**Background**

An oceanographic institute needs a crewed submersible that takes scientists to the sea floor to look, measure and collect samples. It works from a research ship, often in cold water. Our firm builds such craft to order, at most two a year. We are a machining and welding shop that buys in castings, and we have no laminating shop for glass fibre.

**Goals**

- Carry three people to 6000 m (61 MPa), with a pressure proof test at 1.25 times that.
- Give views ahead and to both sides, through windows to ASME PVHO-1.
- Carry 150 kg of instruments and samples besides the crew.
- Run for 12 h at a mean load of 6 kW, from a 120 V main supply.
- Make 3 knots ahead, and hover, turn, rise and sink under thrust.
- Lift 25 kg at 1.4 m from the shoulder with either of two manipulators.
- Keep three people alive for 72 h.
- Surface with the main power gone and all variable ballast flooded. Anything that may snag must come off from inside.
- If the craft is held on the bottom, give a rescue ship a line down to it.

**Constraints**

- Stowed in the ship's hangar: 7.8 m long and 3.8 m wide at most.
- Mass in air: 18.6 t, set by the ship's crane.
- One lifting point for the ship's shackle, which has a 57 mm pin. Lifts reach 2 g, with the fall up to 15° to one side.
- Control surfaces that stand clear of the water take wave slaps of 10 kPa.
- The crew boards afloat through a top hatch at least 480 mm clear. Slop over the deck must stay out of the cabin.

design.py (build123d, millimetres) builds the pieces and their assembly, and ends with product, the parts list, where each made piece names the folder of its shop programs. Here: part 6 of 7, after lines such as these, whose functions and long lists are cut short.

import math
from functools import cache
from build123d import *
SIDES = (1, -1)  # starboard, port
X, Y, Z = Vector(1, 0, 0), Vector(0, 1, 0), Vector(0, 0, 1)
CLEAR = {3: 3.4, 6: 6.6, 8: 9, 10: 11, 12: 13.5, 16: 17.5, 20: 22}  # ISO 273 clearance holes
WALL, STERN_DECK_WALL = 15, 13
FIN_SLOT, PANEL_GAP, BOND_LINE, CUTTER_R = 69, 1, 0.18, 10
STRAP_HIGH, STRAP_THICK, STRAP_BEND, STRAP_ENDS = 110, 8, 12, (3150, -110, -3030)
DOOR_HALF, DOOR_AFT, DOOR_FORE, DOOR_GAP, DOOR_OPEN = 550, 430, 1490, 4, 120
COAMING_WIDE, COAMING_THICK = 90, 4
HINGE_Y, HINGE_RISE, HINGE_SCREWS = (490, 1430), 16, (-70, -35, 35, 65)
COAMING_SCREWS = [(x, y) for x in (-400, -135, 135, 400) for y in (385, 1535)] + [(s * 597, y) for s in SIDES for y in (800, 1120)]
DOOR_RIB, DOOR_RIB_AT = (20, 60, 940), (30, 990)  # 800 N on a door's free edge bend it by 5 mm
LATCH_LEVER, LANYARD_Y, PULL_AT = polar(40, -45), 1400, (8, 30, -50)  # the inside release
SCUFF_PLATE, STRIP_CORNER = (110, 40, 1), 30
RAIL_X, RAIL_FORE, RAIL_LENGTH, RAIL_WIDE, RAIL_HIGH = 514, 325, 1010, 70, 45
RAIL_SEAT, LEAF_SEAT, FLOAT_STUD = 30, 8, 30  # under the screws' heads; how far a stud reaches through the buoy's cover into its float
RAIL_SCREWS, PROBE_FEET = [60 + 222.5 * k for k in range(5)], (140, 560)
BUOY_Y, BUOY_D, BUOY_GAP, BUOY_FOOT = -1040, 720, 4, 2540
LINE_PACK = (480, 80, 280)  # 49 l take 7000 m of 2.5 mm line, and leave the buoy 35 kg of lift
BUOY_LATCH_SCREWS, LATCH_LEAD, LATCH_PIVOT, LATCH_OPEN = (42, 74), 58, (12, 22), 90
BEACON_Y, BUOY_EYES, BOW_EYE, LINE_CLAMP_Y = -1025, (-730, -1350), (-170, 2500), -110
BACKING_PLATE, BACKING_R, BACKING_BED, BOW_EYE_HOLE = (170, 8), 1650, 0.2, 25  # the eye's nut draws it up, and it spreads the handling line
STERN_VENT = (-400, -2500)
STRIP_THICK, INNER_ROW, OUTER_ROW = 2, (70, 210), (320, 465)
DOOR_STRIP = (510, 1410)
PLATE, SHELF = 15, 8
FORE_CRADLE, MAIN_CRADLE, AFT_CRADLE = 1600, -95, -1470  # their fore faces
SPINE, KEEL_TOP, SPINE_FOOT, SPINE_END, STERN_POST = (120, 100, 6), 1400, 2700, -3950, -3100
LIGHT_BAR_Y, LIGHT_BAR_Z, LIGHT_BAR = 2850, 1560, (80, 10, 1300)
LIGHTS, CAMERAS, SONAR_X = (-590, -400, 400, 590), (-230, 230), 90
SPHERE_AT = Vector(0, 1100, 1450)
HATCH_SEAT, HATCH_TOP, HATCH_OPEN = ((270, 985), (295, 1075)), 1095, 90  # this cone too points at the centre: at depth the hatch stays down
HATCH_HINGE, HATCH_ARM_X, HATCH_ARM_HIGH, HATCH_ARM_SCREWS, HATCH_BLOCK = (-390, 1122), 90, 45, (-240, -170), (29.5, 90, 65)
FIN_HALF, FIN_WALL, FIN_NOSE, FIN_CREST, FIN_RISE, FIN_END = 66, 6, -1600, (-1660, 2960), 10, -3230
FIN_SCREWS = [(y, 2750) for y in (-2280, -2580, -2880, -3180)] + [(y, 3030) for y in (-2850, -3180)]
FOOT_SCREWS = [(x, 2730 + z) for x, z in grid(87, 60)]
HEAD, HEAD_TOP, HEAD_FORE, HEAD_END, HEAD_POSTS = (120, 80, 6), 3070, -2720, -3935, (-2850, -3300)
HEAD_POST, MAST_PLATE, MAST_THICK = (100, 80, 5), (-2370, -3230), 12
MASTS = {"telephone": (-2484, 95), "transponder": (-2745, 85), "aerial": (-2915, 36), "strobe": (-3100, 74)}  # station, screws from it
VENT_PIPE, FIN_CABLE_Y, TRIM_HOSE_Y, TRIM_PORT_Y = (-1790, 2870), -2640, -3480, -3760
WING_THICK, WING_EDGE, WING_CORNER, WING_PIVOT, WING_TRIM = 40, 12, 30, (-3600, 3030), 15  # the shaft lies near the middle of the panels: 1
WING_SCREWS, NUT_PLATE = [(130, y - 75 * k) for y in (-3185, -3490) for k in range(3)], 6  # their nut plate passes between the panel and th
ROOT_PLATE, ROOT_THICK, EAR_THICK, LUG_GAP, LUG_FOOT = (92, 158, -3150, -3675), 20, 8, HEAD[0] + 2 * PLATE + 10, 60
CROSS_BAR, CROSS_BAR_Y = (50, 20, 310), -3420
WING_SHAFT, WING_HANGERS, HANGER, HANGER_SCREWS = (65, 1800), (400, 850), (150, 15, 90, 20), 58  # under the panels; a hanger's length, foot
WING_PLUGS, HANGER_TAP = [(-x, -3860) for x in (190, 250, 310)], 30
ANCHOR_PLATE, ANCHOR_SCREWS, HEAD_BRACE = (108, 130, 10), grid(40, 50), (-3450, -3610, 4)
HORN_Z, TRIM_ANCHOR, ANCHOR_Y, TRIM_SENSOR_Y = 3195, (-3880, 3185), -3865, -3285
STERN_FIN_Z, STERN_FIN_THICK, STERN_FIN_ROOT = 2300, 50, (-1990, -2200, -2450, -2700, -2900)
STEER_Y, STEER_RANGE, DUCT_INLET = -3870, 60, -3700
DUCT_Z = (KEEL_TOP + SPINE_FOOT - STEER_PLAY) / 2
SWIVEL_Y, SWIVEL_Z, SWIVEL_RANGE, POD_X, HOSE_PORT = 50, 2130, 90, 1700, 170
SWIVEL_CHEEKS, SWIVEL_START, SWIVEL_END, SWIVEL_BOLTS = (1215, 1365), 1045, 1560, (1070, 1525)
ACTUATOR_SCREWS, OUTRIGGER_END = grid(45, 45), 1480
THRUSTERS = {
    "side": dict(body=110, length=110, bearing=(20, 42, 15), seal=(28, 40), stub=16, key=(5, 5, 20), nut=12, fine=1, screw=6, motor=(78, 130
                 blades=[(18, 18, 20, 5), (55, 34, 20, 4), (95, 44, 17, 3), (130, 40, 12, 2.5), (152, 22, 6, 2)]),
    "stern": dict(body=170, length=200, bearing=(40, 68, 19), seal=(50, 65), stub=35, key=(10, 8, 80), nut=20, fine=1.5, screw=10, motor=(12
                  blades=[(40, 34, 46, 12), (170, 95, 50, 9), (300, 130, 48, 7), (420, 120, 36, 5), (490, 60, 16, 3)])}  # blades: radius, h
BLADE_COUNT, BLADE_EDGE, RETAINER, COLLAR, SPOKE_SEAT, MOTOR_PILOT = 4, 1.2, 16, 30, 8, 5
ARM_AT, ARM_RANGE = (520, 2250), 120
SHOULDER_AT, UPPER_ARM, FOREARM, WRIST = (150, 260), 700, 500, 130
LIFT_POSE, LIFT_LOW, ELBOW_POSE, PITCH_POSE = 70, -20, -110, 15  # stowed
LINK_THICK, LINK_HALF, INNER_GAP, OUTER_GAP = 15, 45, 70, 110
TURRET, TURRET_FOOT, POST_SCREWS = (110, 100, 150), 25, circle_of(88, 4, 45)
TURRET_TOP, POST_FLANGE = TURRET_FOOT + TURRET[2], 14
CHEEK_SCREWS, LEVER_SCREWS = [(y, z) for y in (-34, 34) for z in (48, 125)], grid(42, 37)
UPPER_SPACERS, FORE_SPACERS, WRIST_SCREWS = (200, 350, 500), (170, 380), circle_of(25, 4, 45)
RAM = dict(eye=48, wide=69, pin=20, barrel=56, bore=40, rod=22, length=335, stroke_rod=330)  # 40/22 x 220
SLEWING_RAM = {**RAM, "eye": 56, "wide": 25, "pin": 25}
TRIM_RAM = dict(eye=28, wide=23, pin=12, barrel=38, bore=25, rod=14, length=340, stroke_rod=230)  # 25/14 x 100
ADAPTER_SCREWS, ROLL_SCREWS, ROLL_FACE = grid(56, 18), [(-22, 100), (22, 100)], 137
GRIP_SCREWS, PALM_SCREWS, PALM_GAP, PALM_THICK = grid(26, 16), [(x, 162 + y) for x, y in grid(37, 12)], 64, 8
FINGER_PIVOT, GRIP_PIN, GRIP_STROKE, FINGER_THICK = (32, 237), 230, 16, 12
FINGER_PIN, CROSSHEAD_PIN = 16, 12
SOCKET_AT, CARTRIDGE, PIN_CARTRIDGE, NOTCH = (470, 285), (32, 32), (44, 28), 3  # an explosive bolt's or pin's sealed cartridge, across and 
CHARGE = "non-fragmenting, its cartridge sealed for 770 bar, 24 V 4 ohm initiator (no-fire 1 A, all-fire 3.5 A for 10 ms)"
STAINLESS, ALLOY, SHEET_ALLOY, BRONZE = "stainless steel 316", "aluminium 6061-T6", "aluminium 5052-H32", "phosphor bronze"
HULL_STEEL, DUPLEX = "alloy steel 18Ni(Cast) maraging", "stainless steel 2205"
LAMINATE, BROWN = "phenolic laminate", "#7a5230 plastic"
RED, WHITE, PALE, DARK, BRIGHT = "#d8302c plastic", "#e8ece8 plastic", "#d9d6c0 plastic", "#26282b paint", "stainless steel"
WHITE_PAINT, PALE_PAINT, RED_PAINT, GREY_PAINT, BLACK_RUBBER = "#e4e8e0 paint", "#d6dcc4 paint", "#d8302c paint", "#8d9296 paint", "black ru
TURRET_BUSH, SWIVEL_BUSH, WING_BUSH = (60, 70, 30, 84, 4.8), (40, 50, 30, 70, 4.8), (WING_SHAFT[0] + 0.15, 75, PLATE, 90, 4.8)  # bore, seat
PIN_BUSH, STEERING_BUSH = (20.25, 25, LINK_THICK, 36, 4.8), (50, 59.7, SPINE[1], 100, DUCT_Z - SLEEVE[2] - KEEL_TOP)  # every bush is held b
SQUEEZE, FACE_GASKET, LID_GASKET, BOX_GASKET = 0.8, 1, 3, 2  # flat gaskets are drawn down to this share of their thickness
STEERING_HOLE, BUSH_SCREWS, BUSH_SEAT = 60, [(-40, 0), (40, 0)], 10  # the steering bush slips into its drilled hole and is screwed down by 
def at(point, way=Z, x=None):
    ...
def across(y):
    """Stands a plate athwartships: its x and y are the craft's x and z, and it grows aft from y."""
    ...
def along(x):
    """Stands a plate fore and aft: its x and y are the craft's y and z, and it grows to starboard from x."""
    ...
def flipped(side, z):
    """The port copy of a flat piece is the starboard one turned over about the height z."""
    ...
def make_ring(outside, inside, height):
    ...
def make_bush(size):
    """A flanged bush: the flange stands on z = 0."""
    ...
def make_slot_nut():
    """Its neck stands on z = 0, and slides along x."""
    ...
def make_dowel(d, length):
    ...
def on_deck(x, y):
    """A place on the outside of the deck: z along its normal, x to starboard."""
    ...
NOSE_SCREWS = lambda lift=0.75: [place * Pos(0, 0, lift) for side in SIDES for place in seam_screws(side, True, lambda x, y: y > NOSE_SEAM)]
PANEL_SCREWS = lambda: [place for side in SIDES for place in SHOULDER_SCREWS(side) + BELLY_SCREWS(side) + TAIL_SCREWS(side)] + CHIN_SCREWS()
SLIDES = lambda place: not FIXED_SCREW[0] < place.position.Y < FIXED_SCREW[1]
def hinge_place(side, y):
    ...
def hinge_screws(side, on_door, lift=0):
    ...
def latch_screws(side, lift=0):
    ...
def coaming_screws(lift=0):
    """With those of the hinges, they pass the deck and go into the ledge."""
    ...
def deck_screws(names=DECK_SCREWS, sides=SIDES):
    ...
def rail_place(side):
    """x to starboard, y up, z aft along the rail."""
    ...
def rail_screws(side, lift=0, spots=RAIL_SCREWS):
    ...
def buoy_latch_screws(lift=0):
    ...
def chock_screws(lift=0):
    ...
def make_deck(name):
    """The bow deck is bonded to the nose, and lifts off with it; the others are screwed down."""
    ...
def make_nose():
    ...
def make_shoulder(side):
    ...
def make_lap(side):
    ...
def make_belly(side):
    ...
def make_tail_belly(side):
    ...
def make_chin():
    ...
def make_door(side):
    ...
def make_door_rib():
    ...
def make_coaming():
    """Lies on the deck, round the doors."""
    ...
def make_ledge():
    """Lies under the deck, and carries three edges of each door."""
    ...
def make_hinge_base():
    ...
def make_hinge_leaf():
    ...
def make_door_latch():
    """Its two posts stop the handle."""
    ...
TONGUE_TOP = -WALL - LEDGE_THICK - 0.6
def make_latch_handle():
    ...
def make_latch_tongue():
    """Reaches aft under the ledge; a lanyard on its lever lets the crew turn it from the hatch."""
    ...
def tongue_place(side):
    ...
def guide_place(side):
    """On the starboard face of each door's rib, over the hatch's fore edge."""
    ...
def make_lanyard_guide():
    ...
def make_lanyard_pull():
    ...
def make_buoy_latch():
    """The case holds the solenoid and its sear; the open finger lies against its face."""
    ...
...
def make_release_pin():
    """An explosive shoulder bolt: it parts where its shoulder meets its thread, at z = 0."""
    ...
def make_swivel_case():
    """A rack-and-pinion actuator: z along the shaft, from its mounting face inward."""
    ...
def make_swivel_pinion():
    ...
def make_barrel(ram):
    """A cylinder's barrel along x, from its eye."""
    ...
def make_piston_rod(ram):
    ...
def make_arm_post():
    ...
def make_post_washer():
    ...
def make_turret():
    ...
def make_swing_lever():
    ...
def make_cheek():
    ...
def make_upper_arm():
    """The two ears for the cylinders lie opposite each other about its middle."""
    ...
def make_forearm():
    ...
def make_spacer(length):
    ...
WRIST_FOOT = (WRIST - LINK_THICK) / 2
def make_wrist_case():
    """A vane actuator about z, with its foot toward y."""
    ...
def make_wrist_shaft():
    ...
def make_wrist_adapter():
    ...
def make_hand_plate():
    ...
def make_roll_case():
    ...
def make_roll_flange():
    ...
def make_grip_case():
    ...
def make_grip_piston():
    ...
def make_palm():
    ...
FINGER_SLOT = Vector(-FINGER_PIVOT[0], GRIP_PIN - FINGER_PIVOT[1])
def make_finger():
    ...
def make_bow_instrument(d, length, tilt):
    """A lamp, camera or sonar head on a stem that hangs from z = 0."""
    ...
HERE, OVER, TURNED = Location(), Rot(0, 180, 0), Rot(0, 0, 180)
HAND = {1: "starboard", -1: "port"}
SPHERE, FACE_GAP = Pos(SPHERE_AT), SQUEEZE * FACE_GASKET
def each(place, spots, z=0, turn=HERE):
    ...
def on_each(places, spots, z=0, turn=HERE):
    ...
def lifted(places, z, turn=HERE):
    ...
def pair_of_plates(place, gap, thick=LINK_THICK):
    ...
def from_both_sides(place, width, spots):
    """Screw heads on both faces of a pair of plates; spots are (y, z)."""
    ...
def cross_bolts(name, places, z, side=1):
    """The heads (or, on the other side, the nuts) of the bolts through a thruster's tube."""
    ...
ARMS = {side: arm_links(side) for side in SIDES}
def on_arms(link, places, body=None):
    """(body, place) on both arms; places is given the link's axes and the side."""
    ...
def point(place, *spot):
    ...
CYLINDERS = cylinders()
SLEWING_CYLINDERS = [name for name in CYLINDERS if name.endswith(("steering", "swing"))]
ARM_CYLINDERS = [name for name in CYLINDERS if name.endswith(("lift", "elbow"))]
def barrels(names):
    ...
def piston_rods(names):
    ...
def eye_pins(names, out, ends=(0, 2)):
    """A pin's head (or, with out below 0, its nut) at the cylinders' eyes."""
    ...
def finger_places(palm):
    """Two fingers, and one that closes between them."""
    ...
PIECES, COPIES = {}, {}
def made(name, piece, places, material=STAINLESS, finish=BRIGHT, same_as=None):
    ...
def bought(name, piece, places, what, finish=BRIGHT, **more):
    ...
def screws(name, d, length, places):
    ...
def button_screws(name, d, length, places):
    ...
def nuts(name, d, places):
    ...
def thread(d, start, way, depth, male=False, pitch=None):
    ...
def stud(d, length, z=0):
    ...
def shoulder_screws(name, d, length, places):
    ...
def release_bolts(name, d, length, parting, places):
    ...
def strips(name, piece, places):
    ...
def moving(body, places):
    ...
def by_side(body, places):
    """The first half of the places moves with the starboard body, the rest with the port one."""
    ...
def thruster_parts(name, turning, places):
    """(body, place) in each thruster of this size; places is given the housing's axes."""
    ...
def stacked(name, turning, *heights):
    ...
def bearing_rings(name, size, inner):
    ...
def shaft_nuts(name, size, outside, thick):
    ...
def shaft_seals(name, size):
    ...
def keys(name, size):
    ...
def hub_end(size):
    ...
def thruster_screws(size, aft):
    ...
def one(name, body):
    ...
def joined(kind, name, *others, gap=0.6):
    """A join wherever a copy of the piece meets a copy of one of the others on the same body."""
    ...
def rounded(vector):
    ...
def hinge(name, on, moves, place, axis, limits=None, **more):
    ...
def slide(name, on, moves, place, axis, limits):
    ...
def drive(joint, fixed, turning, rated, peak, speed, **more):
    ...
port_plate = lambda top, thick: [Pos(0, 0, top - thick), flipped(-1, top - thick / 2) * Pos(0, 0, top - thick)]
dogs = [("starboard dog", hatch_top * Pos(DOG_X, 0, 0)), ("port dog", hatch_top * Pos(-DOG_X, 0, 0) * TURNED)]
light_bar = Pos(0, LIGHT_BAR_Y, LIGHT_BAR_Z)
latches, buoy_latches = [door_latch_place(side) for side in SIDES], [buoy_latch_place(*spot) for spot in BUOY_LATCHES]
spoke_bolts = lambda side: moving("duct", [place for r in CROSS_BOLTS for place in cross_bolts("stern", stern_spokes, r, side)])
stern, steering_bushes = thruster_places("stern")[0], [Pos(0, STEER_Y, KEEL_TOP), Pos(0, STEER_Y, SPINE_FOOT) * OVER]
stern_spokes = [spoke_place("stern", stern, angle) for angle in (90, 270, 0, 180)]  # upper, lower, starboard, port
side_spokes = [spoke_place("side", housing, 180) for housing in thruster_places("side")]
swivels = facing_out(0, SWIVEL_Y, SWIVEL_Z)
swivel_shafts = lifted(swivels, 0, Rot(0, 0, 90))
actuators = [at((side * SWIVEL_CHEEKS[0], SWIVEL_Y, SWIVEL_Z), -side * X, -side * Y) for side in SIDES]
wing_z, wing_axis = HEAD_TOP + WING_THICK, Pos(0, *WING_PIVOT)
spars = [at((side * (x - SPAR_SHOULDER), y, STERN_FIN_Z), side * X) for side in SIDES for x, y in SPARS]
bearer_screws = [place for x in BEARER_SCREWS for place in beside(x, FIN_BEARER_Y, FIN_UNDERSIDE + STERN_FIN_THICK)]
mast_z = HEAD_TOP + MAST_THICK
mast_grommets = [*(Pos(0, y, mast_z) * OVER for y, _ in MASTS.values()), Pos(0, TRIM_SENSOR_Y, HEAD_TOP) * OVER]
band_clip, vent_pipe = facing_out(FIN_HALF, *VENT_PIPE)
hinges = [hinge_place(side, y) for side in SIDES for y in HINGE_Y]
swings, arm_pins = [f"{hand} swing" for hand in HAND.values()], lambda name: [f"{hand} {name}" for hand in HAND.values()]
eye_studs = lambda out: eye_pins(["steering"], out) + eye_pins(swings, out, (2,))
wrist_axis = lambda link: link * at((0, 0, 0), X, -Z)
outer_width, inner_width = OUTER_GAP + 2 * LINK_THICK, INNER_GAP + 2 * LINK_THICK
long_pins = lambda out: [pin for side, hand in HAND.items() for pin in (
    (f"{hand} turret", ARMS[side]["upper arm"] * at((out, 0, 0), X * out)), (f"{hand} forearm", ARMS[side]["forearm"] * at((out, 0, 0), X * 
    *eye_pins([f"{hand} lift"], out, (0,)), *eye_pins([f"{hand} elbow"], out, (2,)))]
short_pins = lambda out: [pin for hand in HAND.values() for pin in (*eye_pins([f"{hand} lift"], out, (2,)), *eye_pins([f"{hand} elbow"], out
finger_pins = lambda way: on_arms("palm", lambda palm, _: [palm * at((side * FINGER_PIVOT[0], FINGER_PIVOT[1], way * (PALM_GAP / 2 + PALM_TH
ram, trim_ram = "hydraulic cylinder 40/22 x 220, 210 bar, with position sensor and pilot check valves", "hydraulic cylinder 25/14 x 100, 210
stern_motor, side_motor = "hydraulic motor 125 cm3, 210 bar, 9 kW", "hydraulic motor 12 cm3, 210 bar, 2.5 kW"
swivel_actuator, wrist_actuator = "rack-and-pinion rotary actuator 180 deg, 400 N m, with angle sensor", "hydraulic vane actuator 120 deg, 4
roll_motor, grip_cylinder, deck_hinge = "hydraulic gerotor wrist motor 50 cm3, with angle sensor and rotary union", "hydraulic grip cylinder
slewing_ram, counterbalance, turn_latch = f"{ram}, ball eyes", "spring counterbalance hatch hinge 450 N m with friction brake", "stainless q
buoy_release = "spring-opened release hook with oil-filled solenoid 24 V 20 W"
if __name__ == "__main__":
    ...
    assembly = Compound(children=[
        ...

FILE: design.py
        *bought("Camera", make_bow_instrument(100, 260, 25), each(light_bar, [(x, 0) for x in CAMERAS]), "deep-sea video camera 24 V 10 W", "steel", grams=5000, threads=[thread(10, (0, 0, 0), -Z, 18)]),  # Camera
        *bought("Sonar", make_bow_instrument(110, 220, 0), [light_bar * Pos(SONAR_X, 0)], "scanning sonar head 24 V 15 W", "black plastic", grams=4000, threads=[thread(10, (0, 0, 0), -Z, 18)]),  # Sonar
        *screws("Light bar screw", 10, 25, each(light_bar, [(x, 0) for x in (*LIGHTS, *CAMERAS, SONAR_X)], LIGHT_BAR[1])),  # Frame screw
        # arms
        *made("Arm post", make_arm_post(), [ARMS[side]["turret"] for side in SIDES]),  # Arm post
        *release_bolts("Post screw", 12, 30, PLATE - NOTCH, on_each([ARMS[side]["turret"] for side in SIDES], POST_SCREWS, -PLATE, OVER)),  # Post screw
        *made("Post washer", make_post_washer(), lifted([ARMS[side]["turret"] for side in SIDES], TURRET_TOP + 5)),  # Post washer
        *screws("Post washer screw", 12, 20, lifted([ARMS[side]["turret"] for side in SIDES], TURRET_TOP + 11)),  # Post washer screw
        *made("Turret", make_turret(), on_arms("turret", lambda link, _: [link]), ALLOY, DARK),  # Turret
        *made("Turret bush", make_bush(TURRET_BUSH), on_arms("turret", lambda link, _: [link * Pos(0, 0, TURRET_FOOT) * OVER, link * Pos(0, 0, TURRET_TOP)]), LAMINATE, BROWN),  # Turret bush
        *made("Swing lever", make_swing_lever(), on_arms("turret", lambda link, side: [link * Pos(0, 0, TURRET_TOP) * Rot(0, 0, 90 - 90 * side)])),  # Swing lever
        *screws("Lever screw", 10, 35, on_arms("turret", lambda link, _: each(link, LEVER_SCREWS, TURRET_TOP + 20))),  # Lever screw
        *made("Shoulder cheek", make_cheek(), on_arms("turret", lambda link, _: pair_of_plates(link, OUTER_GAP)), ALLOY, "aluminium"),  # Shoulder cheek
        *screws("Cheek screw", 10, 30, on_arms("turret", lambda link, _: from_both_sides(link, outer_width, CHEEK_SCREWS))),  # Arm screw
        *made("Upper arm plate", make_upper_arm(), on_arms("upper arm", lambda link, _: pair_of_plates(link, INNER_GAP)), ALLOY, "aluminium"),  # Upper arm plate
        *made("Upper arm spacer", make_spacer(INNER_GAP), on_arms("upper arm", lambda link, _: each(link * along(-INNER_GAP / 2), [(y, 0) for y in UPPER_SPACERS])), ALLOY, "aluminium"),  # Upper arm spacer
        *screws("Upper arm screw", 10, 30, on_arms("upper arm", lambda link, _: from_both_sides(link, inner_width, [(y, 0) for y in UPPER_SPACERS]))),  # Arm screw
        *made("Arm bush", make_bush(PIN_BUSH), on_arms("upper arm", lambda link, _: from_both_sides(link, inner_width, [(0, 0), (UPPER_ARM, 0)])), LAMINATE, BROWN),  # Arm bush
        *made("Forearm plate", make_forearm(), on_arms("forearm", lambda link, _: pair_of_plates(link, OUTER_GAP)), ALLOY, "aluminium"),  # Forearm plate
        *made("Forearm spacer", make_spacer(OUTER_GAP), on_arms("forearm", lambda link, _: each(link * along(-OUTER_GAP / 2), [(y, 0) for y in FORE_SPACERS])), ALLOY, "aluminium"),  # Forearm spacer
        *screws("Forearm screw", 10, 30, on_arms("forearm", lambda link, _: from_both_sides(link, outer_width, [(y, 0) for y in FORE_SPACERS]))),  # Arm screw
        *shoulder_screws("Long arm pin", 20, outer_width, long_pins(outer_width / 2)),  # Long arm pin
        *nuts("Long pin nut", 16, long_pins(-outer_width / 2)),  # Arm pin nut
        *shoulder_screws("Short arm pin", 20, inner_width, short_pins(inner_width / 2)),  # Short arm pin
        *nuts("Short pin nut", 16, short_pins(-inner_width / 2)),  # Arm pin nut
        *bought("Cylinder barrel", make_barrel(RAM), barrels(ARM_CYLINDERS), ram, DARK, grams=4200),  # Cylinder barrel
        *bought("Cylinder rod", make_piston_rod(RAM), piston_rods(ARM_CYLINDERS), ram, "chrome", grams=1900),  # Cylinder rod
        *bought("Slewing barrel", make_barrel(SLEWING_RAM), barrels(SLEWING_CYLINDERS), slewing_ram, DARK, grams=3900),  # Slewing barrel
        *bought("Slewing rod", make_piston_rod(SLEWING_RAM), piston_rods(SLEWING_CYLINDERS), slewing_ram, "chrome", grams=1500),  # Slewing rod
        *made("Eye stud", make_eye_stud(), [(body, place * OVER) for body, place in eye_studs(-35)]),  # Eye stud
        *bought("Eye stud washer", make_ring(37, 21, 3), eye_studs(STUD_NUT - 35), "ISO7089 M20"),  # Eye stud washer
        *nuts("Eye stud nut", 20, eye_studs(STUD_NUT - 32)),  # Eye stud nut
        *bought("Swing release", make_release_pin(), [Pos(CYLINDERS[name][1] - Z * SWING_PIN[1] / 2) for name in swings], f"explosive shoulder bolt 25 x 25, M20, {CHARGE}", material=STAINLESS, threads=stud(20, SWING_PIN[2])),  # Swing release
        *bought("Pitch shaft", make_wrist_shaft(), on_arms("forearm", lambda link, _: [wrist_axis(link * Pos(0, FOREARM, 0))]), wrist_actuator, grams=1400, threads=(wrist_threads := [thread(8, (*spot, side * OUTER_GAP / 2), -side * Z, 11.8) for side in SIDES for spot in WRIST_SCREWS])),  # Pitch shaft
        *bought("Pitch actuator", make_wrist_case(), on_arms("wrist", lambda link, _: [wrist_axis(link)]), wrist_actuator, DARK, grams=2600),  # Pitch actuator
        *screws("Pitch screw", 8, 25, on_arms("forearm", lambda link, _: from_both_sides(link, outer_width, [(FOREARM + y, z) for y, z in WRIST_SCREWS]))),  # Wrist screw
        *made("Wrist adapter", make_wrist_adapter(), on_arms("wrist", lambda link, _: [link * at((0, WRIST_FOOT, 0), Y, X)])),  # Wrist adapter
        *screws("Pitch foot screw", 8, 25, on_arms("wrist", lambda link, _: [wrist_axis(link) * at((x, WRIST_FOOT - 13, z), -Y) for x, z in ADAPTER_SCREWS])),  # Wrist screw
        *bought("Yaw actuator", make_wrist_case(), on_arms("wrist", lambda link, _: [link * Pos(0, WRIST, 0) * TURNED]), wrist_actuator, DARK, grams=2600),  # Yaw actuator
        *screws("Yaw foot screw", 8, 25, on_arms("wrist", lambda link, _: [link * at((x, WRIST - WRIST_FOOT + 13, z), Y) for x, z in ADAPTER_SCREWS])),  # Wrist screw
        *bought("Yaw shaft", make_wrist_shaft(), on_arms("hand", lambda link, _: [link]), wrist_actuator, grams=1400, threads=wrist_threads),  # Yaw shaft
        *made("Hand plate", make_hand_plate(), on_arms("hand", lambda link, _: [link * Pos(0, 0, z) for z in (OUTER_GAP / 2, -outer_width / 2)]), ALLOY, "aluminium"),  # Hand plate
        *screws("Hand screw", 8, 25, on_arms("hand", lambda link, _: [place for turn in (HERE, OVER) for place in each(link * turn, WRIST_SCREWS + ROLL_SCREWS, outer_width / 2)])),  # Wrist screw
        *bought("Roll motor", make_roll_case(), on_arms("hand", lambda link, _: [link]), roll_motor, DARK, grams=2500, threads=[thread(8, (*spot, side * OUTER_GAP / 2), -side * Z, 14) for side in SIDES for spot in ROLL_SCREWS]),  # Roll motor
        *bought("Roll flange", make_roll_flange(), on_arms("palm", lambda link, _: [link]), roll_motor, grams=900, threads=[thread(8, (x, ROLL_FACE, z), -Y, 11.8) for x, z in GRIP_SCREWS]),  # Roll flange
        *bought("Grip cylinder", make_grip_case(), on_arms("palm", lambda link, _: [link]), grip_cylinder, DARK, grams=800, threads=[thread(8, (*spot, side * PALM_GAP / 2), -side * Z, 12) for side in SIDES for spot in PALM_SCREWS]),  # Grip cylinder
        *bought("Grip piston", make_grip_piston(), on_arms("grip piston", lambda link, _: [link]), grip_cylinder, grams=400),  # Grip piston
        *screws("Grip screw", 8, 60, on_arms("palm", lambda link, _: [link * at((x, ROLL_FACE + 50, z), Y) for x, z in GRIP_SCREWS])),  # Grip screw
        *bought("Crosshead pin", make_dowel(CROSSHEAD_PIN, 60), on_arms("grip piston", lambda link, _: [link * Pos(0, GRIP_PIN, -30)]), "hardened stainless dowel pin ISO 8734 C1 12 x 60", material="stainless steel 420"),  # Crosshead pin
        *made("Palm plate", make_palm(), on_arms("palm", lambda link, _: [link * Pos(0, 0, z) for z in (PALM_GAP / 2, -PALM_GAP / 2 - PALM_THICK)])),  # Palm plate
        *screws("Palm screw", 8, 16, on_arms("palm", lambda link, _: [place for turn in (HERE, OVER) for place in each(link * turn, PALM_SCREWS, PALM_GAP / 2 + PALM_THICK)])),  # Palm screw
        *made("Finger", make_finger(), [(f"{hand} finger {k}", place) for side, hand in HAND.items() for k, place in enumerate(finger_places(ARMS[side]["palm"]), 1)]),  # Finger
        *shoulder_screws("Finger pin", FINGER_PIN, PALM_GAP + 2 * PALM_THICK, finger_pins(1)),  # Finger pin

        *nuts("Finger pin nut", 12, finger_pins(-1)),  # Finger pin nut
        # stern thruster
        *made("Duct", make_duct(), moving("duct", [at((0, DUCT_INLET, DUCT_Z), -Y, X)]), "HDPE", WHITE),  # Duct
        *made("Stern housing", make_housing("stern"), stacked("stern", False, 0), STAINLESS, WHITE_PAINT),  # Stern housing
        *made("Stern spoke", make_spoke("stern"), moving("duct", stern_spokes), STAINLESS, WHITE_PAINT),  # Stern spoke
        *made("Upper steering pin", make_pin("upper"), moving("duct", stern_spokes[:1])),  # Upper steering pin
        *made("Lower steering pin", make_pin("lower"), moving("duct", stern_spokes[1:2])),  # Lower steering pin
        *made("Duct pin", make_pin("side"), moving("duct", stern_spokes[2:])),  # Duct pin
        *made("Thrust sleeve", make_thrust_sleeve(), moving("duct", stern_spokes[1:2])),  # Thrust sleeve
        *screws("Spoke bolt", 10, 75, spoke_bolts(-1)),  # Spoke bolt
        *nuts("Spoke nut", 10, spoke_bolts(1)),  # Spoke nut
        *made("Tiller", make_tiller(), moving("duct", [Pos(0, STEER_Y, KEEL_TOP - SPINE[1] - 25)])),  # Tiller
        *made("Steering bush", make_steering_bush(), steering_bushes, BRONZE, "bronze"),  # Steering bush
        *screws("Bush screw", 6, 20, on_each(steering_bushes, BUSH_SCREWS, BUSH_SEAT)),  # Bush screw
        *bearing_rings("Stern bearing cup", "stern", False),  # Stern bearing cup
        *bearing_rings("Stern bearing cone", "stern", True),  # Stern bearing cone
        *made("Stern shaft", make_shaft("stern"), stacked("stern", True, 0)),  # Stern shaft
        *shaft_nuts("Stern shaft nut", "stern", 58, 9),  # Stern shaft nut
        *keys("Stern key", "stern"),  # Stern key
        *made("Stern gasket", make_face_gasket("stern"), stacked("stern", False, -MOTOR_PILOT - FACE_GASKET, THRUSTERS["stern"]["length"]), "rubber NBR", BLACK_RUBBER),  # Stern gasket
        *bought("Stern motor", make_motor_case("stern"), stacked("stern", False, -FACE_GAP), stern_motor, DARK, grams=14000),  # Stern motor
        *bought("Stern motor rotor", make_motor_rotor("stern"), stacked("stern", True, -FACE_GAP), stern_motor, "steel", material="steel C45"),  # Stern motor rotor
        *screws("Stern motor screw", 10, 30, thruster_screws("stern", False)),  # Stern motor screw
        *made("Stern seal cover", make_retainer("stern"), stacked("stern", False, THRUSTERS["stern"]["length"] + FACE_GAP)),  # Stern seal cover
        *shaft_seals("Stern shaft seal", "stern"),  # Stern shaft seal
        *screws("Stern cover screw", 10, 35, thruster_screws("stern", True)),  # Stern cover screw
        *made("Stern propeller", make_propeller("stern"), stacked("stern", True, THRUSTERS["stern"]["length"] + COLLAR), BRONZE, "bronze"),  # Stern propeller
        *bought("Stern propeller washer", make_ring(60, 21, 4), stacked("stern", True, hub_end("stern")), "washer ISO 7093 M20", material=STAINLESS),  # Stern propeller washer
        *nuts("Stern propeller nut", 20, stacked("stern", True, hub_end("stern") + 4)),  # Stern propeller nut
        # side thrusters
        *made("Swivel bush", make_bush(SWIVEL_BUSH), [place for side in swivels for x in SWIVEL_CHEEKS for place in lifted([side], x + PLATE)], BRONZE, "bronze"),  # Swivel bush
        *made("Swivel shaft", make_pin("swivel"), by_side("pod", swivel_shafts)),  # Swivel shaft
        *bought("Swivel actuator", make_swivel_case(), actuators, swivel_actuator, DARK, grams=9000, threads=[thread(10, (*spot, 0), Z, 13) for spot in ACTUATOR_SCREWS]),  # Swivel actuator
        *bought("Swivel pinion", make_swivel_pinion(), by_side("pod", actuators), swivel_actuator, "steel", grams=1800),  # Swivel pinion
        *screws("Actuator screw", 10, 25, on_each(actuators, ACTUATOR_SCREWS, -PLATE, OVER)),  # Actuator screw
        *screws("Pinion bolt", 10, 65, by_side("pod", cross_bolts("side", swivel_shafts, SWIVEL_BOLTS[0]))),  # Pinion bolt
        *nuts("Pinion nut", 10, by_side("pod", cross_bolts("side", swivel_shafts, SWIVEL_BOLTS[0], -1))),  # Pinion nut
        *release_bolts("Outrigger bolt", 10, 65, THRUSTERS["side"]["tube"][0] / 2, by_side("pod", cross_bolts("side", swivel_shafts, SWIVEL_BOLTS[1]))),  # Outrigger bolt
        *nuts("Outrigger nut", 10, by_side("pod", cross_bolts("side", swivel_shafts, SWIVEL_BOLTS[1], -1))),  # Outrigger nut
        *made("Side housing", make_housing("side"), stacked("side", False, 0), ALLOY, PALE_PAINT),  # Side housing
        *made("Outrigger", make_spoke("side"), by_side("pod", side_spokes), ALLOY, PALE_PAINT),  # Outrigger
        *made("Vane", make_vane(), thruster_parts("side", False, lambda housing: [housing * Rot(0, 0, angle) * across(4) for angle in range(45, 360, 90)]), ALLOY, PALE_PAINT),  # Vane
        *made("Side duct", make_side_duct(), stacked("side", False, 0), ALLOY, PALE_PAINT),  # Side duct
        *bearing_rings("Side bearing cup", "side", False),  # Side bearing cup
        *bearing_rings("Side bearing cone", "side", True),  # Side bearing cone
        *made("Side shaft", make_shaft("side"), stacked("side", True, 0)),  # Side shaft
        *shaft_nuts("Side shaft nut", "side", 32, 6),  # Side shaft nut
        *keys("Side key", "side"),  # Side key
        *made("Side gasket", make_face_gasket("side"), stacked("side", False, -MOTOR_PILOT - FACE_GASKET, THRUSTERS["side"]["length"]), "rubber NBR", BLACK_RUBBER),  # Side gasket
        *bought("Side motor", make_motor_case("side"), stacked("side", False, -FACE_GAP), side_motor, PALE_PAINT, grams=4000),  # Side motor
        *bought("Side motor rotor", make_motor_rotor("side"), stacked("side", True, -FACE_GAP), side_motor, "steel", material="steel C45"),  # Side motor rotor
        *screws("Side motor screw", 6, 25, thruster_screws("side", False)),  # Pod screw
        *made("Side seal cover", make_retainer("side"), stacked("side", False, THRUSTERS["side"]["length"] + FACE_GAP), ALLOY, "aluminium"),  # Side seal cover
        *shaft_seals("Side shaft seal", "side"),  # Side shaft seal
        *screws("Side cover screw", 6, 25, thruster_screws("side", True)),  # Pod screw
        *made("Side propeller", make_propeller("side"), stacked("side", True, THRUSTERS["side"]["length"] + COLLAR), BRONZE, "bronze"),  # Side propeller
        *bought("Side propeller washer", make_ring(37, 13, 3), stacked("side", True, hub_end("side")), "washer ISO 7093 M12", material=STAINLESS),  # Side propeller washer
        *nuts("Side propeller nut", 12, stacked("side", True, hub_end("side") + 3)),  # Side propeller nut
        # fin and wing
        *made("Fin spine", make_fin_spine(), [across(AFT_CRADLE - PLATE - 12) * Pos(0, SPINE_FOOT + SPINE[1] / 2)], finish=DARK),  # Fin spine
        *made("Fin foot", make_fin_foot(), [across(AFT_CRADLE - PLATE)]),  # Fin foot
        *screws("Fin foot screw", 12, 25, each(across(AFT_CRADLE - PLATE), FOOT_SCREWS, 12)),  # Fin foot screw
        *screws("Post cap screw", 6, 20, each(HERE, POST_CAP_SCREWS, SPINE_FOOT - 12, OVER)),  # Post cap screw
        *made("Head post", make_head_post(), [Pos(0, y, SPINE_FOOT + SPINE[1]) for y in HEAD_POSTS], DUPLEX, RED_PAINT),  # Head post
        *made("Fin head", make_fin_head(), [across(HEAD_FORE) * Pos(0, HEAD_TOP - HEAD[1] / 2)], DUPLEX, DARK),  # Fin head
        *made("Head cheek", make_head_cheek(), pair_of_plates(wing_axis, HEAD[0], PLATE), DUPLEX, DARK),  # Head cheek
        *made("Head cap", make_head_cap(), [across(HEAD_END) * Pos(0, HEAD_TOP - HEAD[1] / 2)]),  # Head cap
        *made("Mast plate", make_mast_plate(), [Pos(0, 0, HEAD_TOP)], finish=DARK),  # Mast plate
        *made("Head brace", make_head_brace(), [Pos(0, 0, HEAD_TOP)], DUPLEX),  # Head brace
        *made("Anchor plate", make_anchor_plate(), [Pos(0, ANCHOR_Y, HEAD_TOP)], finish=DARK),  # Anchor plate
        *button_screws("Anchor screw", 8, 16, each(Pos(0, ANCHOR_Y), ANCHOR_SCREWS, HEAD_TOP + ANCHOR_PLATE[2])),  # Anchor screw
        *made("Trim anchor", make_trim_anchor(), [place * Pos(*TRIM_ANCHOR) for place in pair_of_plates(HERE, 24, EAR_THICK)]),  # Trim anchor
        *bought("Spine grommet", make_cable_bush(50, 44, SPINE[1]), [Pos(0, FIN_CABLE_Y, SPINE_FOOT + SPINE[1])], "ribbed cable sleeve 50 x 100", "black plastic", material="PA6"),  # Spine grommet
        *bought("Head grommet", make_cable_bush(20, 14, HEAD[2]), [Pos(0, TRIM_HOSE_Y, HEAD_TOP)], "ribbed cable bush 20", "black plastic", material="PA6"),  # Head grommet
        *bought("Mast grommet", make_ring(20.06, 14, MAST_THICK + HEAD[2]), mast_grommets, "ribbed cable sleeve 20 x 18", "black plastic", material="PA6"),  # Mast grommet
        *made("Starboard fin skin", make_fin_skin(1), [along(0)], "ASA", RED),  # Starboard fin skin
        *made("Port fin skin", make_fin_skin(-1), [along(0)], "ASA", RED),  # Port fin skin
        *button_screws("Fin screw", 6, 12, from_both_sides(HERE, 2 * FIN_HALF, FIN_SCREWS)),  # Fin screw
        *bought("Telephone", make_telephone(), [Pos(0, MASTS["telephone"][0], mast_z)], "underwater telephone transducer 8 kHz", "#17181a rubber", grams=7000),  # Telephone
        *bought("Transponder", make_transponder(), [Pos(0, MASTS["transponder"][0], mast_z)], "acoustic positioning transducer", "#17181a rubber", grams=5000),  # Transponder
        *bought("Aerial", make_aerial(), [Pos(0, MASTS["aerial"][0], mast_z)], "pressure-proof VHF aerial", "#d9962b plastic", grams=900),  # Aerial
        *bought("Strobe", make_strobe(), [Pos(0, MASTS["strobe"][0], mast_z)], "recovery strobe 24 V 5 W", "#55585c paint", grams=3000),  # Strobe
        *screws("Mast screw", 8, 60, each(HERE, [spot for name in MASTS for spot in mast_screws(name)], mast_z + 50)),  # Mast screw
        *bought("Current meter", make_trim_sensor(), [Pos(0, TRIM_SENSOR_Y, HEAD_TOP)], "speed log sensor 24 V 3 W", grams=900),  # Current meter
        *screws("Meter screw", 6, 16, each(HERE, [(side * 36, TRIM_SENSOR_Y) for side in SIDES], HEAD_TOP + 10)),  # Meter screw
        *bought("Vent pipe", make_vent_pipe(), [vent_pipe], "vent cowl 52 x 130 with drain tail", "black plastic", material="PVC"),  # Vent pipe
        *bought("Band clip", make_band_clip(), [band_clip], "strap end clip", "black plastic", material="PA6"),  # Band clip
        *screws("Vent pipe screw", 6, 12, lifted([band_clip, vent_pipe], 6)),  # Vent pipe screw
        *made("Wing bush", make_bush(WING_BUSH), from_both_sides(HERE, HEAD[0] + 2 * PLATE, [WING_PIVOT]), BRONZE, "bronze"),  # Wing bush
        *made("Starboard wing panel", make_wing(1), moving("wing", [Pos(0, 0, HEAD_TOP)]), "HDPE", RED),  # Starboard wing panel
        *made("Port wing panel", make_wing(-1), moving("wing", [Pos(0, 0, HEAD_TOP)]), "HDPE", RED),  # Port wing panel
        *button_screws("Wing plug", 6, 16, moving("wing", each(HERE, WING_PLUGS, wing_z))),  # Wing plug
        *made("Root plate", make_root_plate(), moving("wing", port_plate(wing_z + ROOT_THICK, ROOT_THICK))),  # Root plate
        *made("Cross bar", make_cross_bar(), moving("wing", [Pos(0, CROSS_BAR_Y, wing_z + ROOT_THICK)])),  # Cross bar
        *made("Nut plate", make_nut_plate(), moving("wing", port_plate(HEAD_TOP, NUT_PLATE))),  # Nut plate
        *screws("Wing screw", 8, 70, moving("wing", each(HERE, [(side * x, y) for side in SIDES for x, y in WING_SCREWS], wing_z + ROOT_THICK))),  # Wing screw
        *made("Wing lug", make_wing_lug(), moving("wing", [place * TURNED for place in pair_of_plates(wing_axis, LUG_GAP)])),  # Wing lug
        *made("Trim horn", make_horn(), moving("wing", pair_of_plates(Pos(0, CROSS_BAR_Y, HORN_Z), 24, EAR_THICK))),  # Trim horn
        *bought("Wing shaft", make_dowel(WING_SHAFT[0] - 0.04, WING_SHAFT[1]), moving("wing", [wing_axis * along(-WING_SHAFT[1] / 2)]), "ground marine shafting {} f7 x {}, 17-4 PH stainless, H1150".format(*WING_SHAFT), material="stainless steel 17-4PH"),  # Wing shaft
        *made("Wing hanger", make_wing_hanger(), moving("wing", [wing_axis * along(side * x - HANGER[3] / 2) for side in SIDES for x in WING_HANGERS])),  # Wing hanger
        *screws("Hanger screw", 10, 40, moving("wing", each(HERE, hanger_screws(1) + hanger_screws(-1), HEAD_TOP - HANGER[1], OVER))),  # Hanger screw
        *screws("Hanger lock screw", 8, 16, moving("wing", each(wing_axis, [(side * x, 0) for side in SIDES for x in WING_HANGERS], 0.02 - WING_SHAFT[0] / 2 - 16, OVER))),  # Hanger lock screw
        *bought("Trim barrel", make_barrel(TRIM_RAM), barrels(["wing trim"]), trim_ram, grams=1500),  # Trim barrel
        *bought("Trim rod", make_piston_rod(TRIM_RAM), piston_rods(["wing trim"]), trim_ram, "chrome", grams=400),  # Trim rod
        *shoulder_screws("Trim pin", 12, 40, eye_pins(["wing trim"], 20)),  # Trim pin
        *nuts("Trim pin nut", 10, eye_pins(["wing trim"], -20)),  # Trim pin nut
        *made("Stern fin", make_stern_fin(), [flipped(side, STERN_FIN_Z) * Pos(0, 0, STERN_FIN_Z) for side in SIDES], "HDPE", WHITE),  # Stern fin
        *nuts("Spar nut", 20, lifted(spars, SPAR_NUT)),  # Spar nut
        *bought("Bearer washer", make_ring(24, 8.4, 2), bearer_screws, "washer ISO 7093 M8", material=STAINLESS),  # Wide washer
        *screws("Bearer screw", 8, 70, lifted(bearer_screws, 2)),  # Bearer screw
        # fairing
        *made("Bow deck", make_deck("bow"), [HERE], "ASA", RED),  # Bow deck
        *made("Hatch deck", make_deck("hatch"), [HERE], "ASA", RED),  # Hatch deck
        *made("Waist deck", make_deck("waist"), [HERE], "ASA", RED),  # Waist deck
        *made("Stern deck", make_deck("stern"), [HERE], "ASA", RED),  # Stern deck
        *made("Nose", make_nose(), [HERE], "ASA", WHITE),  # Nose
        *made("Starboard shoulder", make_shoulder(1), [HERE], "ASA", WHITE),  # Starboard shoulder
        *made("Port shoulder", make_shoulder(-1), [HERE], "ASA", WHITE),  # Port shoulder
        *made("Starboard belly", make_belly(1), [HERE], "ASA", WHITE),  # Starboard belly
        *made("Port belly", make_belly(-1), [HERE], "ASA", WHITE),  # Port belly
        *made("Starboard tail belly", make_tail_belly(1), [HERE], "ASA", WHITE),  # Starboard tail belly
        *made("Port tail belly", make_tail_belly(-1), [HERE], "ASA", WHITE),  # Port tail belly
        *made("Chin", make_chin(), [HERE], "ASA", WHITE),  # Chin
        *made("Starboard lap", make_lap(1), [HERE], "ASA", WHITE),  # Starboard lap
        *made("Port lap", make_lap(-1), [HERE], "ASA", WHITE),  # Port lap
        *bought("Slot nut", make_slot_nut(), lifted(filter(SLIDES, PANEL_SCREWS() + NOSE_SCREWS(0)), -WALL - STRAP_THICK), "T-slot nut M8 with spring leaf, for a 10 mm slot, A4", material=STAINLESS, threads=[thread(8, (0, 0, -3.5), Z, 11)]),  # Slot nut
        *button_screws("Seam screw", 8, 25, PANEL_SCREWS() + NOSE_SCREWS()),  # Seam screw
        *button_screws("Deck screw", 6, 25, deck_screws()),  # Deck screw
        *bought("Deck spacer", make_ring(16, CLEAR[6], WALL - STERN_DECK_WALL), lifted(deck_screws(["stern"]), -WALL - BOND_LINE / 2), "nylon spacer washer 6.6 x 16 x 2", "white plastic", grams=1),  # Deck spacer
        # deck
        *made("Coaming", make_coaming(), [HERE], finish="#9a9890 paint"),  # Coaming
        *made("Ledge", make_ledge(), [HERE]),  # Ledge
        *bought("Scuff plate", make_scuff_plate(), [HERE], "self-adhesive stainless scuff plate {} x {} x {}".format(*SCUFF_PLATE), "chrome", material=STAINLESS),  # Scuff plate
        *button_screws("Coaming screw", 6, 25, coaming_screws(COAMING_THICK)[:len(COAMING_SCREWS)]),  # Deck screw
        *made("Starboard door", make_door(1), moving("starboard door", [HERE]), "ASA", RED),  # Starboard door
        *made("Port door", make_door(-1), moving("port door", [HERE]), "ASA", RED),  # Port door
        *made("Door rib", make_door_rib(), by_side("door", lifted([on_deck(side * DOOR_RIB_AT[0], DOOR_RIB_AT[1]) for side in SIDES], -WALL - BOND_LINE)), "ASA", RED),  # Door rib
        *bought("Hinge base", make_hinge_base(), hinges, deck_hinge, material=STAINLESS),  # Hinge base
        *bought("Hinge leaf", make_hinge_leaf(), by_side("door", hinges), deck_hinge, material=STAINLESS),  # Hinge leaf
        *button_screws("Hinge screw", 6, 30, [place for side in SIDES for place in hinge_screws(side, False, LEAF_SEAT)]),  # Hinge screw
        *bought("Door latch", make_door_latch(), by_side("door", latches), turn_latch, material=STAINLESS),  # Door latch
        *bought("Latch handle", make_latch_handle(), by_side("latch", latches), turn_latch, material=STAINLESS, threads=stud(8, 8, TONGUE_TOP)),  # Latch handle
        *bought("Latch tongue", make_latch_tongue(), by_side("latch", [tongue_place(side) for side in SIDES]), "latch tongue M8 with inside release lever", "black plastic", material="PA6", threads=[thread(8, (0, 0, 0), -Z, 8)]),  # Latch tongue
        *bought("Lanyard guide", make_lanyard_guide(), by_side("door", [guide_place(side) for side in SIDES]), "bonded fairlead for 3 mm cord", "black plastic", material="ABS"),  # Lanyard guide
        *bought("Lanyard pull", make_lanyard_pull(), by_side("door", [guide_place(side) * Pos(PULL_AT) for side in SIDES]), "cord pull 26 x 30", RED, material="PA6"),  # Lanyard pull
        *button_screws("Door screw", 6, 20, by_side("door", [place for side in SIDES for place in hinge_screws(side, True, 5) + latch_screws(side, LEAF_SEAT)])),  # Door screw
        *made("Rail", make_rail(), [rail_place(side) for side in SIDES], "PA6", PALE),  # Rail
        *made("Chock", make_chock(), chock_screws(), "PA6", PALE),  # Chock
        *screws("Rail screw", 8, 45, [place for side in SIDES for place in rail_screws(side, RAIL_SEAT)] + chock_screws(RAIL_SEAT)),  # Rail screw
        *bought("Water probe", make_probe(), [rail_place(1)], "CTD water probe 24 V 2 W with mounting bands", "#6f6b4a paint", grams=14000),  # Water probe
        *screws("Probe screw", 8, 30, rail_screws(1, RAIL_HIGH + 10, PROBE_FEET)),  # Probe screw
        *bought("Buoy float", make_buoy_float(), moving("buoy", [HERE]), "syntactic foam float for 6000 m, milled to shape", "#d9c98f plastic", grams=44000, threads=[thread(12, point(seat, 0, 0, -WALL), -Plane(seat).z_dir, FLOAT_STUD - WALL + 2) for y in (BEACON_Y, *BUOY_EYES) for seat in [on_deck(0, y)]]),  # Buoy float
        *bought("Line pack", make_ring(*LINE_PACK), moving("buoy", [Pos(0, BUOY_Y, BUOY_FOOT + 2)]), "centre-pull canister with 7000 m of 2.5 mm aramid guide line, 6 kN", "#d9962b plastic", grams=38000),  # Line pack
        *made("Buoy cover", make_buoy_cover(), moving("buoy", [HERE]), "ASA", RED),  # Buoy cover
        *bought("Buoy latch", make_buoy_latch(), buoy_latches, buoy_release, "#3a3532 paint", grams=450),  # Buoy latch
        *bought("Buoy finger", make_buoy_finger(), [(f"buoy latch {k}", place) for k, place in enumerate(buoy_latches, 1)], buoy_release, "#3a3532 paint", grams=300),  # Buoy finger
        *button_screws("Latch screw", 6, 20, buoy_latch_screws(LEAF_SEAT)),  # Latch screw
        *bought("Beacon", make_beacon(), moving("buoy", [on_deck(0, BEACON_Y)]), "self-contained radio and flash beacon", grams=900, threads=stud(12, FLOAT_STUD)),  # Beacon
        *bought("Eye bolt", make_eye_bolt(12, FLOAT_STUD), moving("buoy", [on_deck(0, y) for y in BUOY_EYES]), "eye bolt M12 x 30, eye to DIN 580", material=STAINLESS, threads=stud(12, FLOAT_STUD)),  # Eye bolt
        *bought("Bow eye", make_eye_bolt(24, 60), [on_deck(*BOW_EYE)], "eye bolt M24 x 60 for a handling line, eye to DIN 580", material=STAINLESS, threads=stud(24, 60)),  # Bow eye
        *made("Backing plate", make_backing_plate(), lifted([on_deck(*BOW_EYE)], -WALL - BACKING_BED)),  # Backing plate
        *nuts("Bow eye nut", 24, lifted([on_deck(*BOW_EYE)], -WALL - BACKING_BED - BACKING_PLATE[1] - 0.12, OVER)),  # Bow eye nut
        *bought("Line clamp", make_line_clamp(), [on_deck(0, LINE_CLAMP_Y)], "cam cleat on an M12 stud", material=STAINLESS, threads=stud(12, WALL)),  # Line clamp
        *bought("Stern vent", make_stern_vent(), [on_deck(*STERN_VENT)], "mushroom vent M12", material=STAINLESS, threads=stud(12, WALL)),  # Stern vent
        *strips("Starboard bow inner strip", make_strip("bow inner", 1), [HERE]),  # Starboard bow inner strip
        *strips("Port bow inner strip", make_strip("bow inner", -1), [HERE]),  # Port bow inner strip
        *strips("Starboard bow outer strip", make_strip("bow outer", 1), [HERE]),  # Starboard bow outer strip
        *strips("Port bow outer strip", make_strip("bow outer", -1), [HERE]),  # Port bow outer strip
        *strips("Starboard waist inner strip", make_strip("waist inner", 1), [HERE]),  # Starboard waist inner strip
        *strips("Port waist inner strip", make_strip("waist inner", -1), [HERE]),  # Port waist inner strip
        *strips("Starboard waist outer strip", make_strip("waist outer", 1), [HERE]),  # Starboard waist outer strip
        *strips("Port waist outer strip", make_strip("waist outer", -1), [HERE]),  # Port waist outer strip
        *strips("Starboard stern inner strip", make_strip("stern inner", 1), [HERE]),  # Starboard stern inner strip
        *strips("Port stern inner strip", make_strip("stern inner", -1), [HERE]),  # Port stern inner strip
        *strips("Starboard stern outer strip", make_strip("stern outer", 1), [HERE]),  # Starboard stern outer strip
        *strips("Port stern outer strip", make_strip("stern outer", -1), [HERE]),  # Port stern outer strip
        *strips("Starboard buoy strip", make_strip("buoy", 1), moving("buoy", [HERE])),  # Starboard buoy strip
        *strips("Port buoy strip", make_strip("buoy", -1), moving("buoy", [HERE])),  # Port buoy strip
        *strips("Door inner strip", make_door_strip(INNER_ROW), by_side("door", (door_strips := [HERE, Pos(0, sum(DOOR_STRIP), 0) * TURNED]))),  # Door inner strip
        *strips("Door outer strip", make_door_strip(OUTER_ROW), by_side("door", door_strips)),  # Door outer strip
    ])

    deck_strips = [name for name in PIECES if name.endswith("strip") and "Door" not in name and "buoy" not in name]
    cradles = ("Fore cradle", "Main cradle", "Aft cradle")
    joins = [
        *joined("weld", "Fore tie", "Skid", *cradles[:2]), *joined("weld", "Aft tie", "Skid", *cradles[1:]), *joined("weld", "Weld nut", "Bow shelf", "Aft shelf", "Stern shelf"),
        *joined("weld", "Eye stud", "Steering stand", "Tiller", "Swing lever"), *joined("press", "Spine grommet", "Fin spine"), *joined("press", "Head grommet", "Fin head"),
        *joined("press", "Mast grommet", "Mast plate", "Fin head"), *joined("glue", "Vent pipe", "Port fin skin"), *joined("glue", "Band clip", "Starboard fin skin"),
        *joined("press", "Rivet nut", "Ballast tank"),  # set by upsetting behind the wall
        *joined("weld", "Skid", *cradles, "Girder"), *joined("weld", "Main beam", *cradles[:2]), *joined("weld", "Battery bracket", *cradles[1:]), *joined("weld", "Shelf bearer", *cradles[1:], "Machine shelf"),
        *joined("weld", "Machine shelf", *cradles[1:]), *joined("weld", "Yoke", "Main cradle", "Backbone", "Fore shelf", "Aft shelf"), *joined("weld", "Aft arch", "Backbone", "Stern shelf"),
        *joined("weld", "Fore cradle", "Bow shelf", "Fore shelf", "Girder", "Platform"), *joined("weld", "Stern shelf", "Aft cradle", "Aft shelf", "Stern post", "Spar post", "Aft strap"),
        *joined("weld", "Fore strap", "Bow shelf", "Fore shelf"), *joined("weld", "Aft strap", "Aft shelf"), *joined("weld", "Keel beam", "Aft cradle", "Stern post", "Steering stand"), *joined("weld", "Post cap", "Stern post"),

        *joined("weld", "Sphere seat", "Main beam", "Main cradle"), *joined("weld", "Girder", "Platform", "Bow guard"), *joined("weld", "Tray bar", "Bow guard"), *joined("weld", "Light hanger", "Light bar", "Bow shelf", "Bow beam"),
        *joined("weld", "Bow shelf", "Starboard strut", "Port strut", "Bow beam"), *joined("weld", "Fore cradle", "Starboard strut", "Port strut"), *joined("weld", "Tail keeper", "Keel beam"),
        *joined("weld", "Shelf rib", "Aft shelf", "Yoke", "Aft arch"), *joined("weld", "Foam lug", "Backbone"), *joined("weld", "Bearer stub", "Stern post", "Fin bearer"),
        *joined("weld", "Hopper floor", "Hopper", "Platform"), *joined("weld", "Swivel cheek", "Fore shelf"), *joined("weld", "Spar", "Spar post"), *joined("weld", "Swing stand", "Platform"),
        *joined("weld", "Trunk wall", "Trunk floor", "Trunk wall"), *joined("glue", "Hatch seal", "Hatch"),
        *joined("weld", "Cabin floor", "Couch", "Pilot seat", "Rack"), *joined("rests", "Couch cushion", "Couch"), *joined("glue", "Seat cushion", "Pilot seat"), *joined("press", "Standoff", "Rack"),
        *joined("weld", "Battery side", "Battery floor", "Battery end", "Battery web"), *joined("weld", "Battery floor", "Battery end", "Battery web"), *joined("rests", "Battery module", "Battery floor"), *joined("rests", "Shot", "Hopper floor"),
        *joined("press", "Turret bush", "Turret"), *joined("press", "Arm bush", "Upper arm plate"), *joined("press", "Crosshead pin", "Grip piston"),
        *joined("press", "Swivel bush", "Swivel cheek"), *joined("press", "Wing bush", "Head cheek"), *joined("glue", "Deck spacer", "Starboard lap", "Port lap"),
        *joined("weld", "Stern spoke", "Stern housing"), *joined("weld", "Tiller", "Lower steering pin"), *joined("weld", "Side housing", "Outrigger", "Vane"), *joined("weld", "Vane", "Side duct"),
        *(join for kind in ("Stern", "Side") for join in joined("press", f"{kind} bearing cup", f"{kind} housing") + joined("press", f"{kind} bearing cone", f"{kind} shaft") + joined("press", f"{kind} shaft seal", f"{kind} seal cover")),
        *joined("weld", "Fin spine", "Fin foot", "Head post"), *joined("weld", "Fin head", "Head post", "Head cheek", "Head cap", "Mast plate", "Head brace"), *joined("weld", "Anchor plate", "Trim anchor"), *joined("weld", "Root plate", "Wing lug", "Cross bar"), *joined("weld", "Cross bar", "Trim horn"),
        ["Nose-1", "Bow deck-1", "glue"], *([f"{hand.capitalize()} lap-1", f"{hand.capitalize()} shoulder-1", "glue"] for hand in HAND.values()), *joined("glue", "Door rib", "Starboard door", "Port door", "Lanyard guide"),
        *joined("glue", "Line pack", "Buoy float"), *joined("glue", "Scuff plate", "Coaming"),
        *([f"{name}-1", f"{name.split()[1].capitalize()} deck-1", "glue"] for name in deck_strips),
        *([f"{name}-1", "Buoy cover-1", "glue"] for name in ("Buoy float", "Starboard buoy strip", "Port buoy strip")),
        *([one(f"Door {row} strip", f"{hand} door"), f"{hand.capitalize()} door-1", "glue"] for row in ("inner", "outer") for hand in HAND.values())]

    joints = [
        hinge("steering", "hull", "duct", (0, STEER_Y, DUCT_Z), Z, (-STEER_RANGE, STEER_RANGE)),
        hinge("stern propeller", "duct", "stern propeller", (0, STEER_Y, DUCT_Z), Y),
        hinge("wing trim", "hull", "wing", (0, *WING_PIVOT), X, (-WING_TRIM, WING_TRIM))]
    drives = [  # relief valves cap each drive at its peak; none has a friction brake: pilot check valves lock the oil in
        drive("steering", one("Slewing barrel", "steering barrel"), one("Slewing rod", "steering rod"), 1500, 2200, 12, brake=True),
        drive("stern propeller", "Stern motor-1", "Stern motor rotor-1", 290, 380, 1800),
        drive("wing trim", "Trim barrel-1", "Trim rod-1", 600, 950, 5, brake=True)]
    loops, stops, tools = [], [], []
    for k, (side, hand) in enumerate(HAND.items(), 1):
        arm, pod = ARMS[side], Vector(side * POD_X, SWIVEL_Y, SWIVEL_Z)
        palm, wrist = Plane(arm["palm"]), (-ARM_RANGE / 2, ARM_RANGE / 2)
        joints += [
            hinge(f"{hand} swivel", "hull", f"{hand} pod", (side * SWIVEL_CHEEKS[1], SWIVEL_Y, SWIVEL_Z), X, (-SWIVEL_RANGE, SWIVEL_RANGE)),
            hinge(f"{hand} propeller", f"{hand} pod", f"{hand} propeller", pod, Y),
            hinge(f"{hand} swing", "hull", f"{hand} turret", point(arm["turret"], 0, 0, TURRET_TOP / 2), Z, wrist),
            hinge(f"{hand} lift", f"{hand} turret", f"{hand} upper arm", arm["upper arm"].position, X, (LIFT_LOW - LIFT_POSE, LIFT_LOW + ARM_RANGE - LIFT_POSE)),
            hinge(f"{hand} elbow", f"{hand} upper arm", f"{hand} forearm", arm["forearm"].position, X, (-ARM_RANGE - ELBOW_POSE, -ELBOW_POSE)),
            hinge(f"{hand} pitch", f"{hand} forearm", f"{hand} wrist", arm["wrist"].position, X, [limit - PITCH_POSE for limit in wrist]),
            hinge(f"{hand} yaw", f"{hand} wrist", f"{hand} hand", palm.origin, palm.z_dir, wrist),
            hinge(f"{hand} roll", f"{hand} hand", f"{hand} palm", point(arm["palm"], 0, ROLL_FACE - 30, 0), palm.y_dir, (-180, 180)),
            slide(f"{hand} grip", f"{hand} palm", f"{hand} grip piston", point(arm["palm"], 0, ROLL_FACE + 20, 0), palm.y_dir, (0, GRIP_STROKE)),
            hinge(f"{hand} door", "hull", f"{hand} door", point(hinge_place(side, sum(HINGE_Y) / 2), 0, 0, HINGE_RISE), side * Y, (0, DOOR_OPEN), holds_by=[f"Hinge base-{2 * k}", f"Hinge leaf-{2 * k}"], after={f"{hand} latch": 90}),
            hinge(f"{hand} latch", f"{hand} door", f"{hand} latch", point(latches[k - 1], 0, 0, 5), Plane(latches[k - 1]).z_dir, (0, 90), holds_by=[f"Door latch-{k}", f"Latch handle-{k}"]),
            hinge(f"{hand} dog", "hatch", f"{hand} dog", dogs[k - 1][1].position, Z, holds_by=[f"Dog tongue-{k}", "Upper hemisphere-1"])]
        for n, finger in enumerate(finger_places(arm["palm"]), 1):
            pin = point(finger, FINGER_SLOT.X, FINGER_SLOT.Y, FINGER_THICK / 2)
            joints.append(hinge(f"{hand} finger {n}", f"{hand} palm", f"{hand} finger {n}", point(finger, 0, 0, FINGER_THICK / 2), palm.z_dir))
            loops.append({"between": [f"{hand} finger {n}", f"{hand} grip piston"], "type": "slot", "at": rounded(pin), "axis": rounded(palm.z_dir), "along": rounded((point(finger, *FINGER_SLOT) - finger.position).normalized())})
        drives += [
            drive(f"{hand} swivel", f"Swivel actuator-{k}", f"Swivel pinion-{k}", 300, 400, 20, brake=True),
            drive(f"{hand} propeller", f"Side motor-{k}", f"Side motor rotor-{k}", 27, 36, 5400),
            *(drive(f"{hand} {name}", one(f"{kind} barrel", f"{hand} {name} barrel"), one(f"{kind} rod", f"{hand} {name} rod"), *rating, brake=True)
              for name, kind, *rating in (("swing", "Slewing", 800, 1200, 20), ("lift", "Cylinder", 1500, 2200, 20), ("elbow", "Cylinder", 800, 1200, 25))),
            drive(f"{hand} pitch", f"Pitch shaft-{k}", f"Pitch actuator-{k}", 350, 450, 30, brake=True),
            drive(f"{hand} yaw", f"Yaw actuator-{k}", f"Yaw shaft-{k}", 250, 450, 30, brake=True),
            drive(f"{hand} roll", f"Roll motor-{k}", f"Roll flange-{k}", 100, 150, 120),
            drive(f"{hand} grip", f"Grip cylinder-{k}", f"Grip piston-{k}", 16000, 21000, 8, brake=True)]
        tools.append({"on": f"Grip cylinder-{k}", "at": rounded(point(arm["palm"], 0, FINGER_PIVOT[1] + 70, 0)), "payload_kg": 25})
        stops += [{"joint": f"{hand} door", "at": 0, "between": [f"{hand.capitalize()} door-1", "Ledge-1"]}, {"joint": f"{hand} door", "at": DOOR_OPEN, "between": [f"{hand.capitalize()} door-1", f"Hinge base-{2 * k}"]}]
        stops += [{"joint": f"{hand} latch", "at": angle, "between": [f"Latch handle-{k}", f"Door latch-{k}"]} for angle in (0, 90)]
    for k, place in enumerate(buoy_latches, 1):
        joints.append(hinge(f"buoy latch {k}", "hull", f"buoy latch {k}", point(place, LATCH_PIVOT[0], 0, LATCH_PIVOT[1]), Plane(place).y_dir, (0, LATCH_OPEN), holds_by=[f"Buoy latch-{k}", f"Buoy finger-{k}"]))
        stops += [{"joint": f"buoy latch {k}", "at": angle, "between": [f"Buoy finger-{k}", other]} for angle, other in ((0, "Buoy cover-1"), (LATCH_OPEN, f"Buoy latch-{k}"))]
    joints.append({**slide("buoy", "hull", "buoy", (0, BUOY_Y, BUOY_FOOT + 200), Z, (0, 700)), "loose": True, "after": {f"buoy latch {k + 1}": LATCH_OPEN for k in range(len(buoy_latches))}})
    stops.append({"joint": "buoy", "at": 0, "between": ["Buoy float-1", "Backbone-1"]})
    joints.insert(3, hinge("hatch", "hull", "hatch", SPHERE_AT + Vector(0, *HATCH_HINGE), X, (0, HATCH_OPEN), holds_by=["Hatch hinge-1", "Hinge shaft-1"],
                           after={f"{hand} {name}": angle for hand in HAND.values() for name, angle in (("latch", 90), ("door", DOOR_OPEN), ("dog", 90))}))
    stops += [{"joint": "hatch", "at": 0, "between": ["Hatch-1", "Upper hemisphere-1"]}, {"joint": "hatch", "at": HATCH_OPEN, "between": ["Hatch arm-1", "Trunk floor-1"]}]
    for name, (base, anchor, link, eye, axis) in CYLINDERS.items():
        length = (eye - anchor).length
        shut, extended = (length - 50, length + 50) if name == "wing trim" else (375, 595)
        joints += [hinge(f"{name} barrel", base, f"{name} barrel", anchor, axis), slide(f"{name} rod", f"{name} barrel", f"{name} rod", (anchor + eye) / 2, (eye - anchor).normalized(), (round(shut - length), round(extended - length)))]
        loops.append({"between": [f"{name} rod", link], "at": rounded(eye), "axis": rounded(axis)})
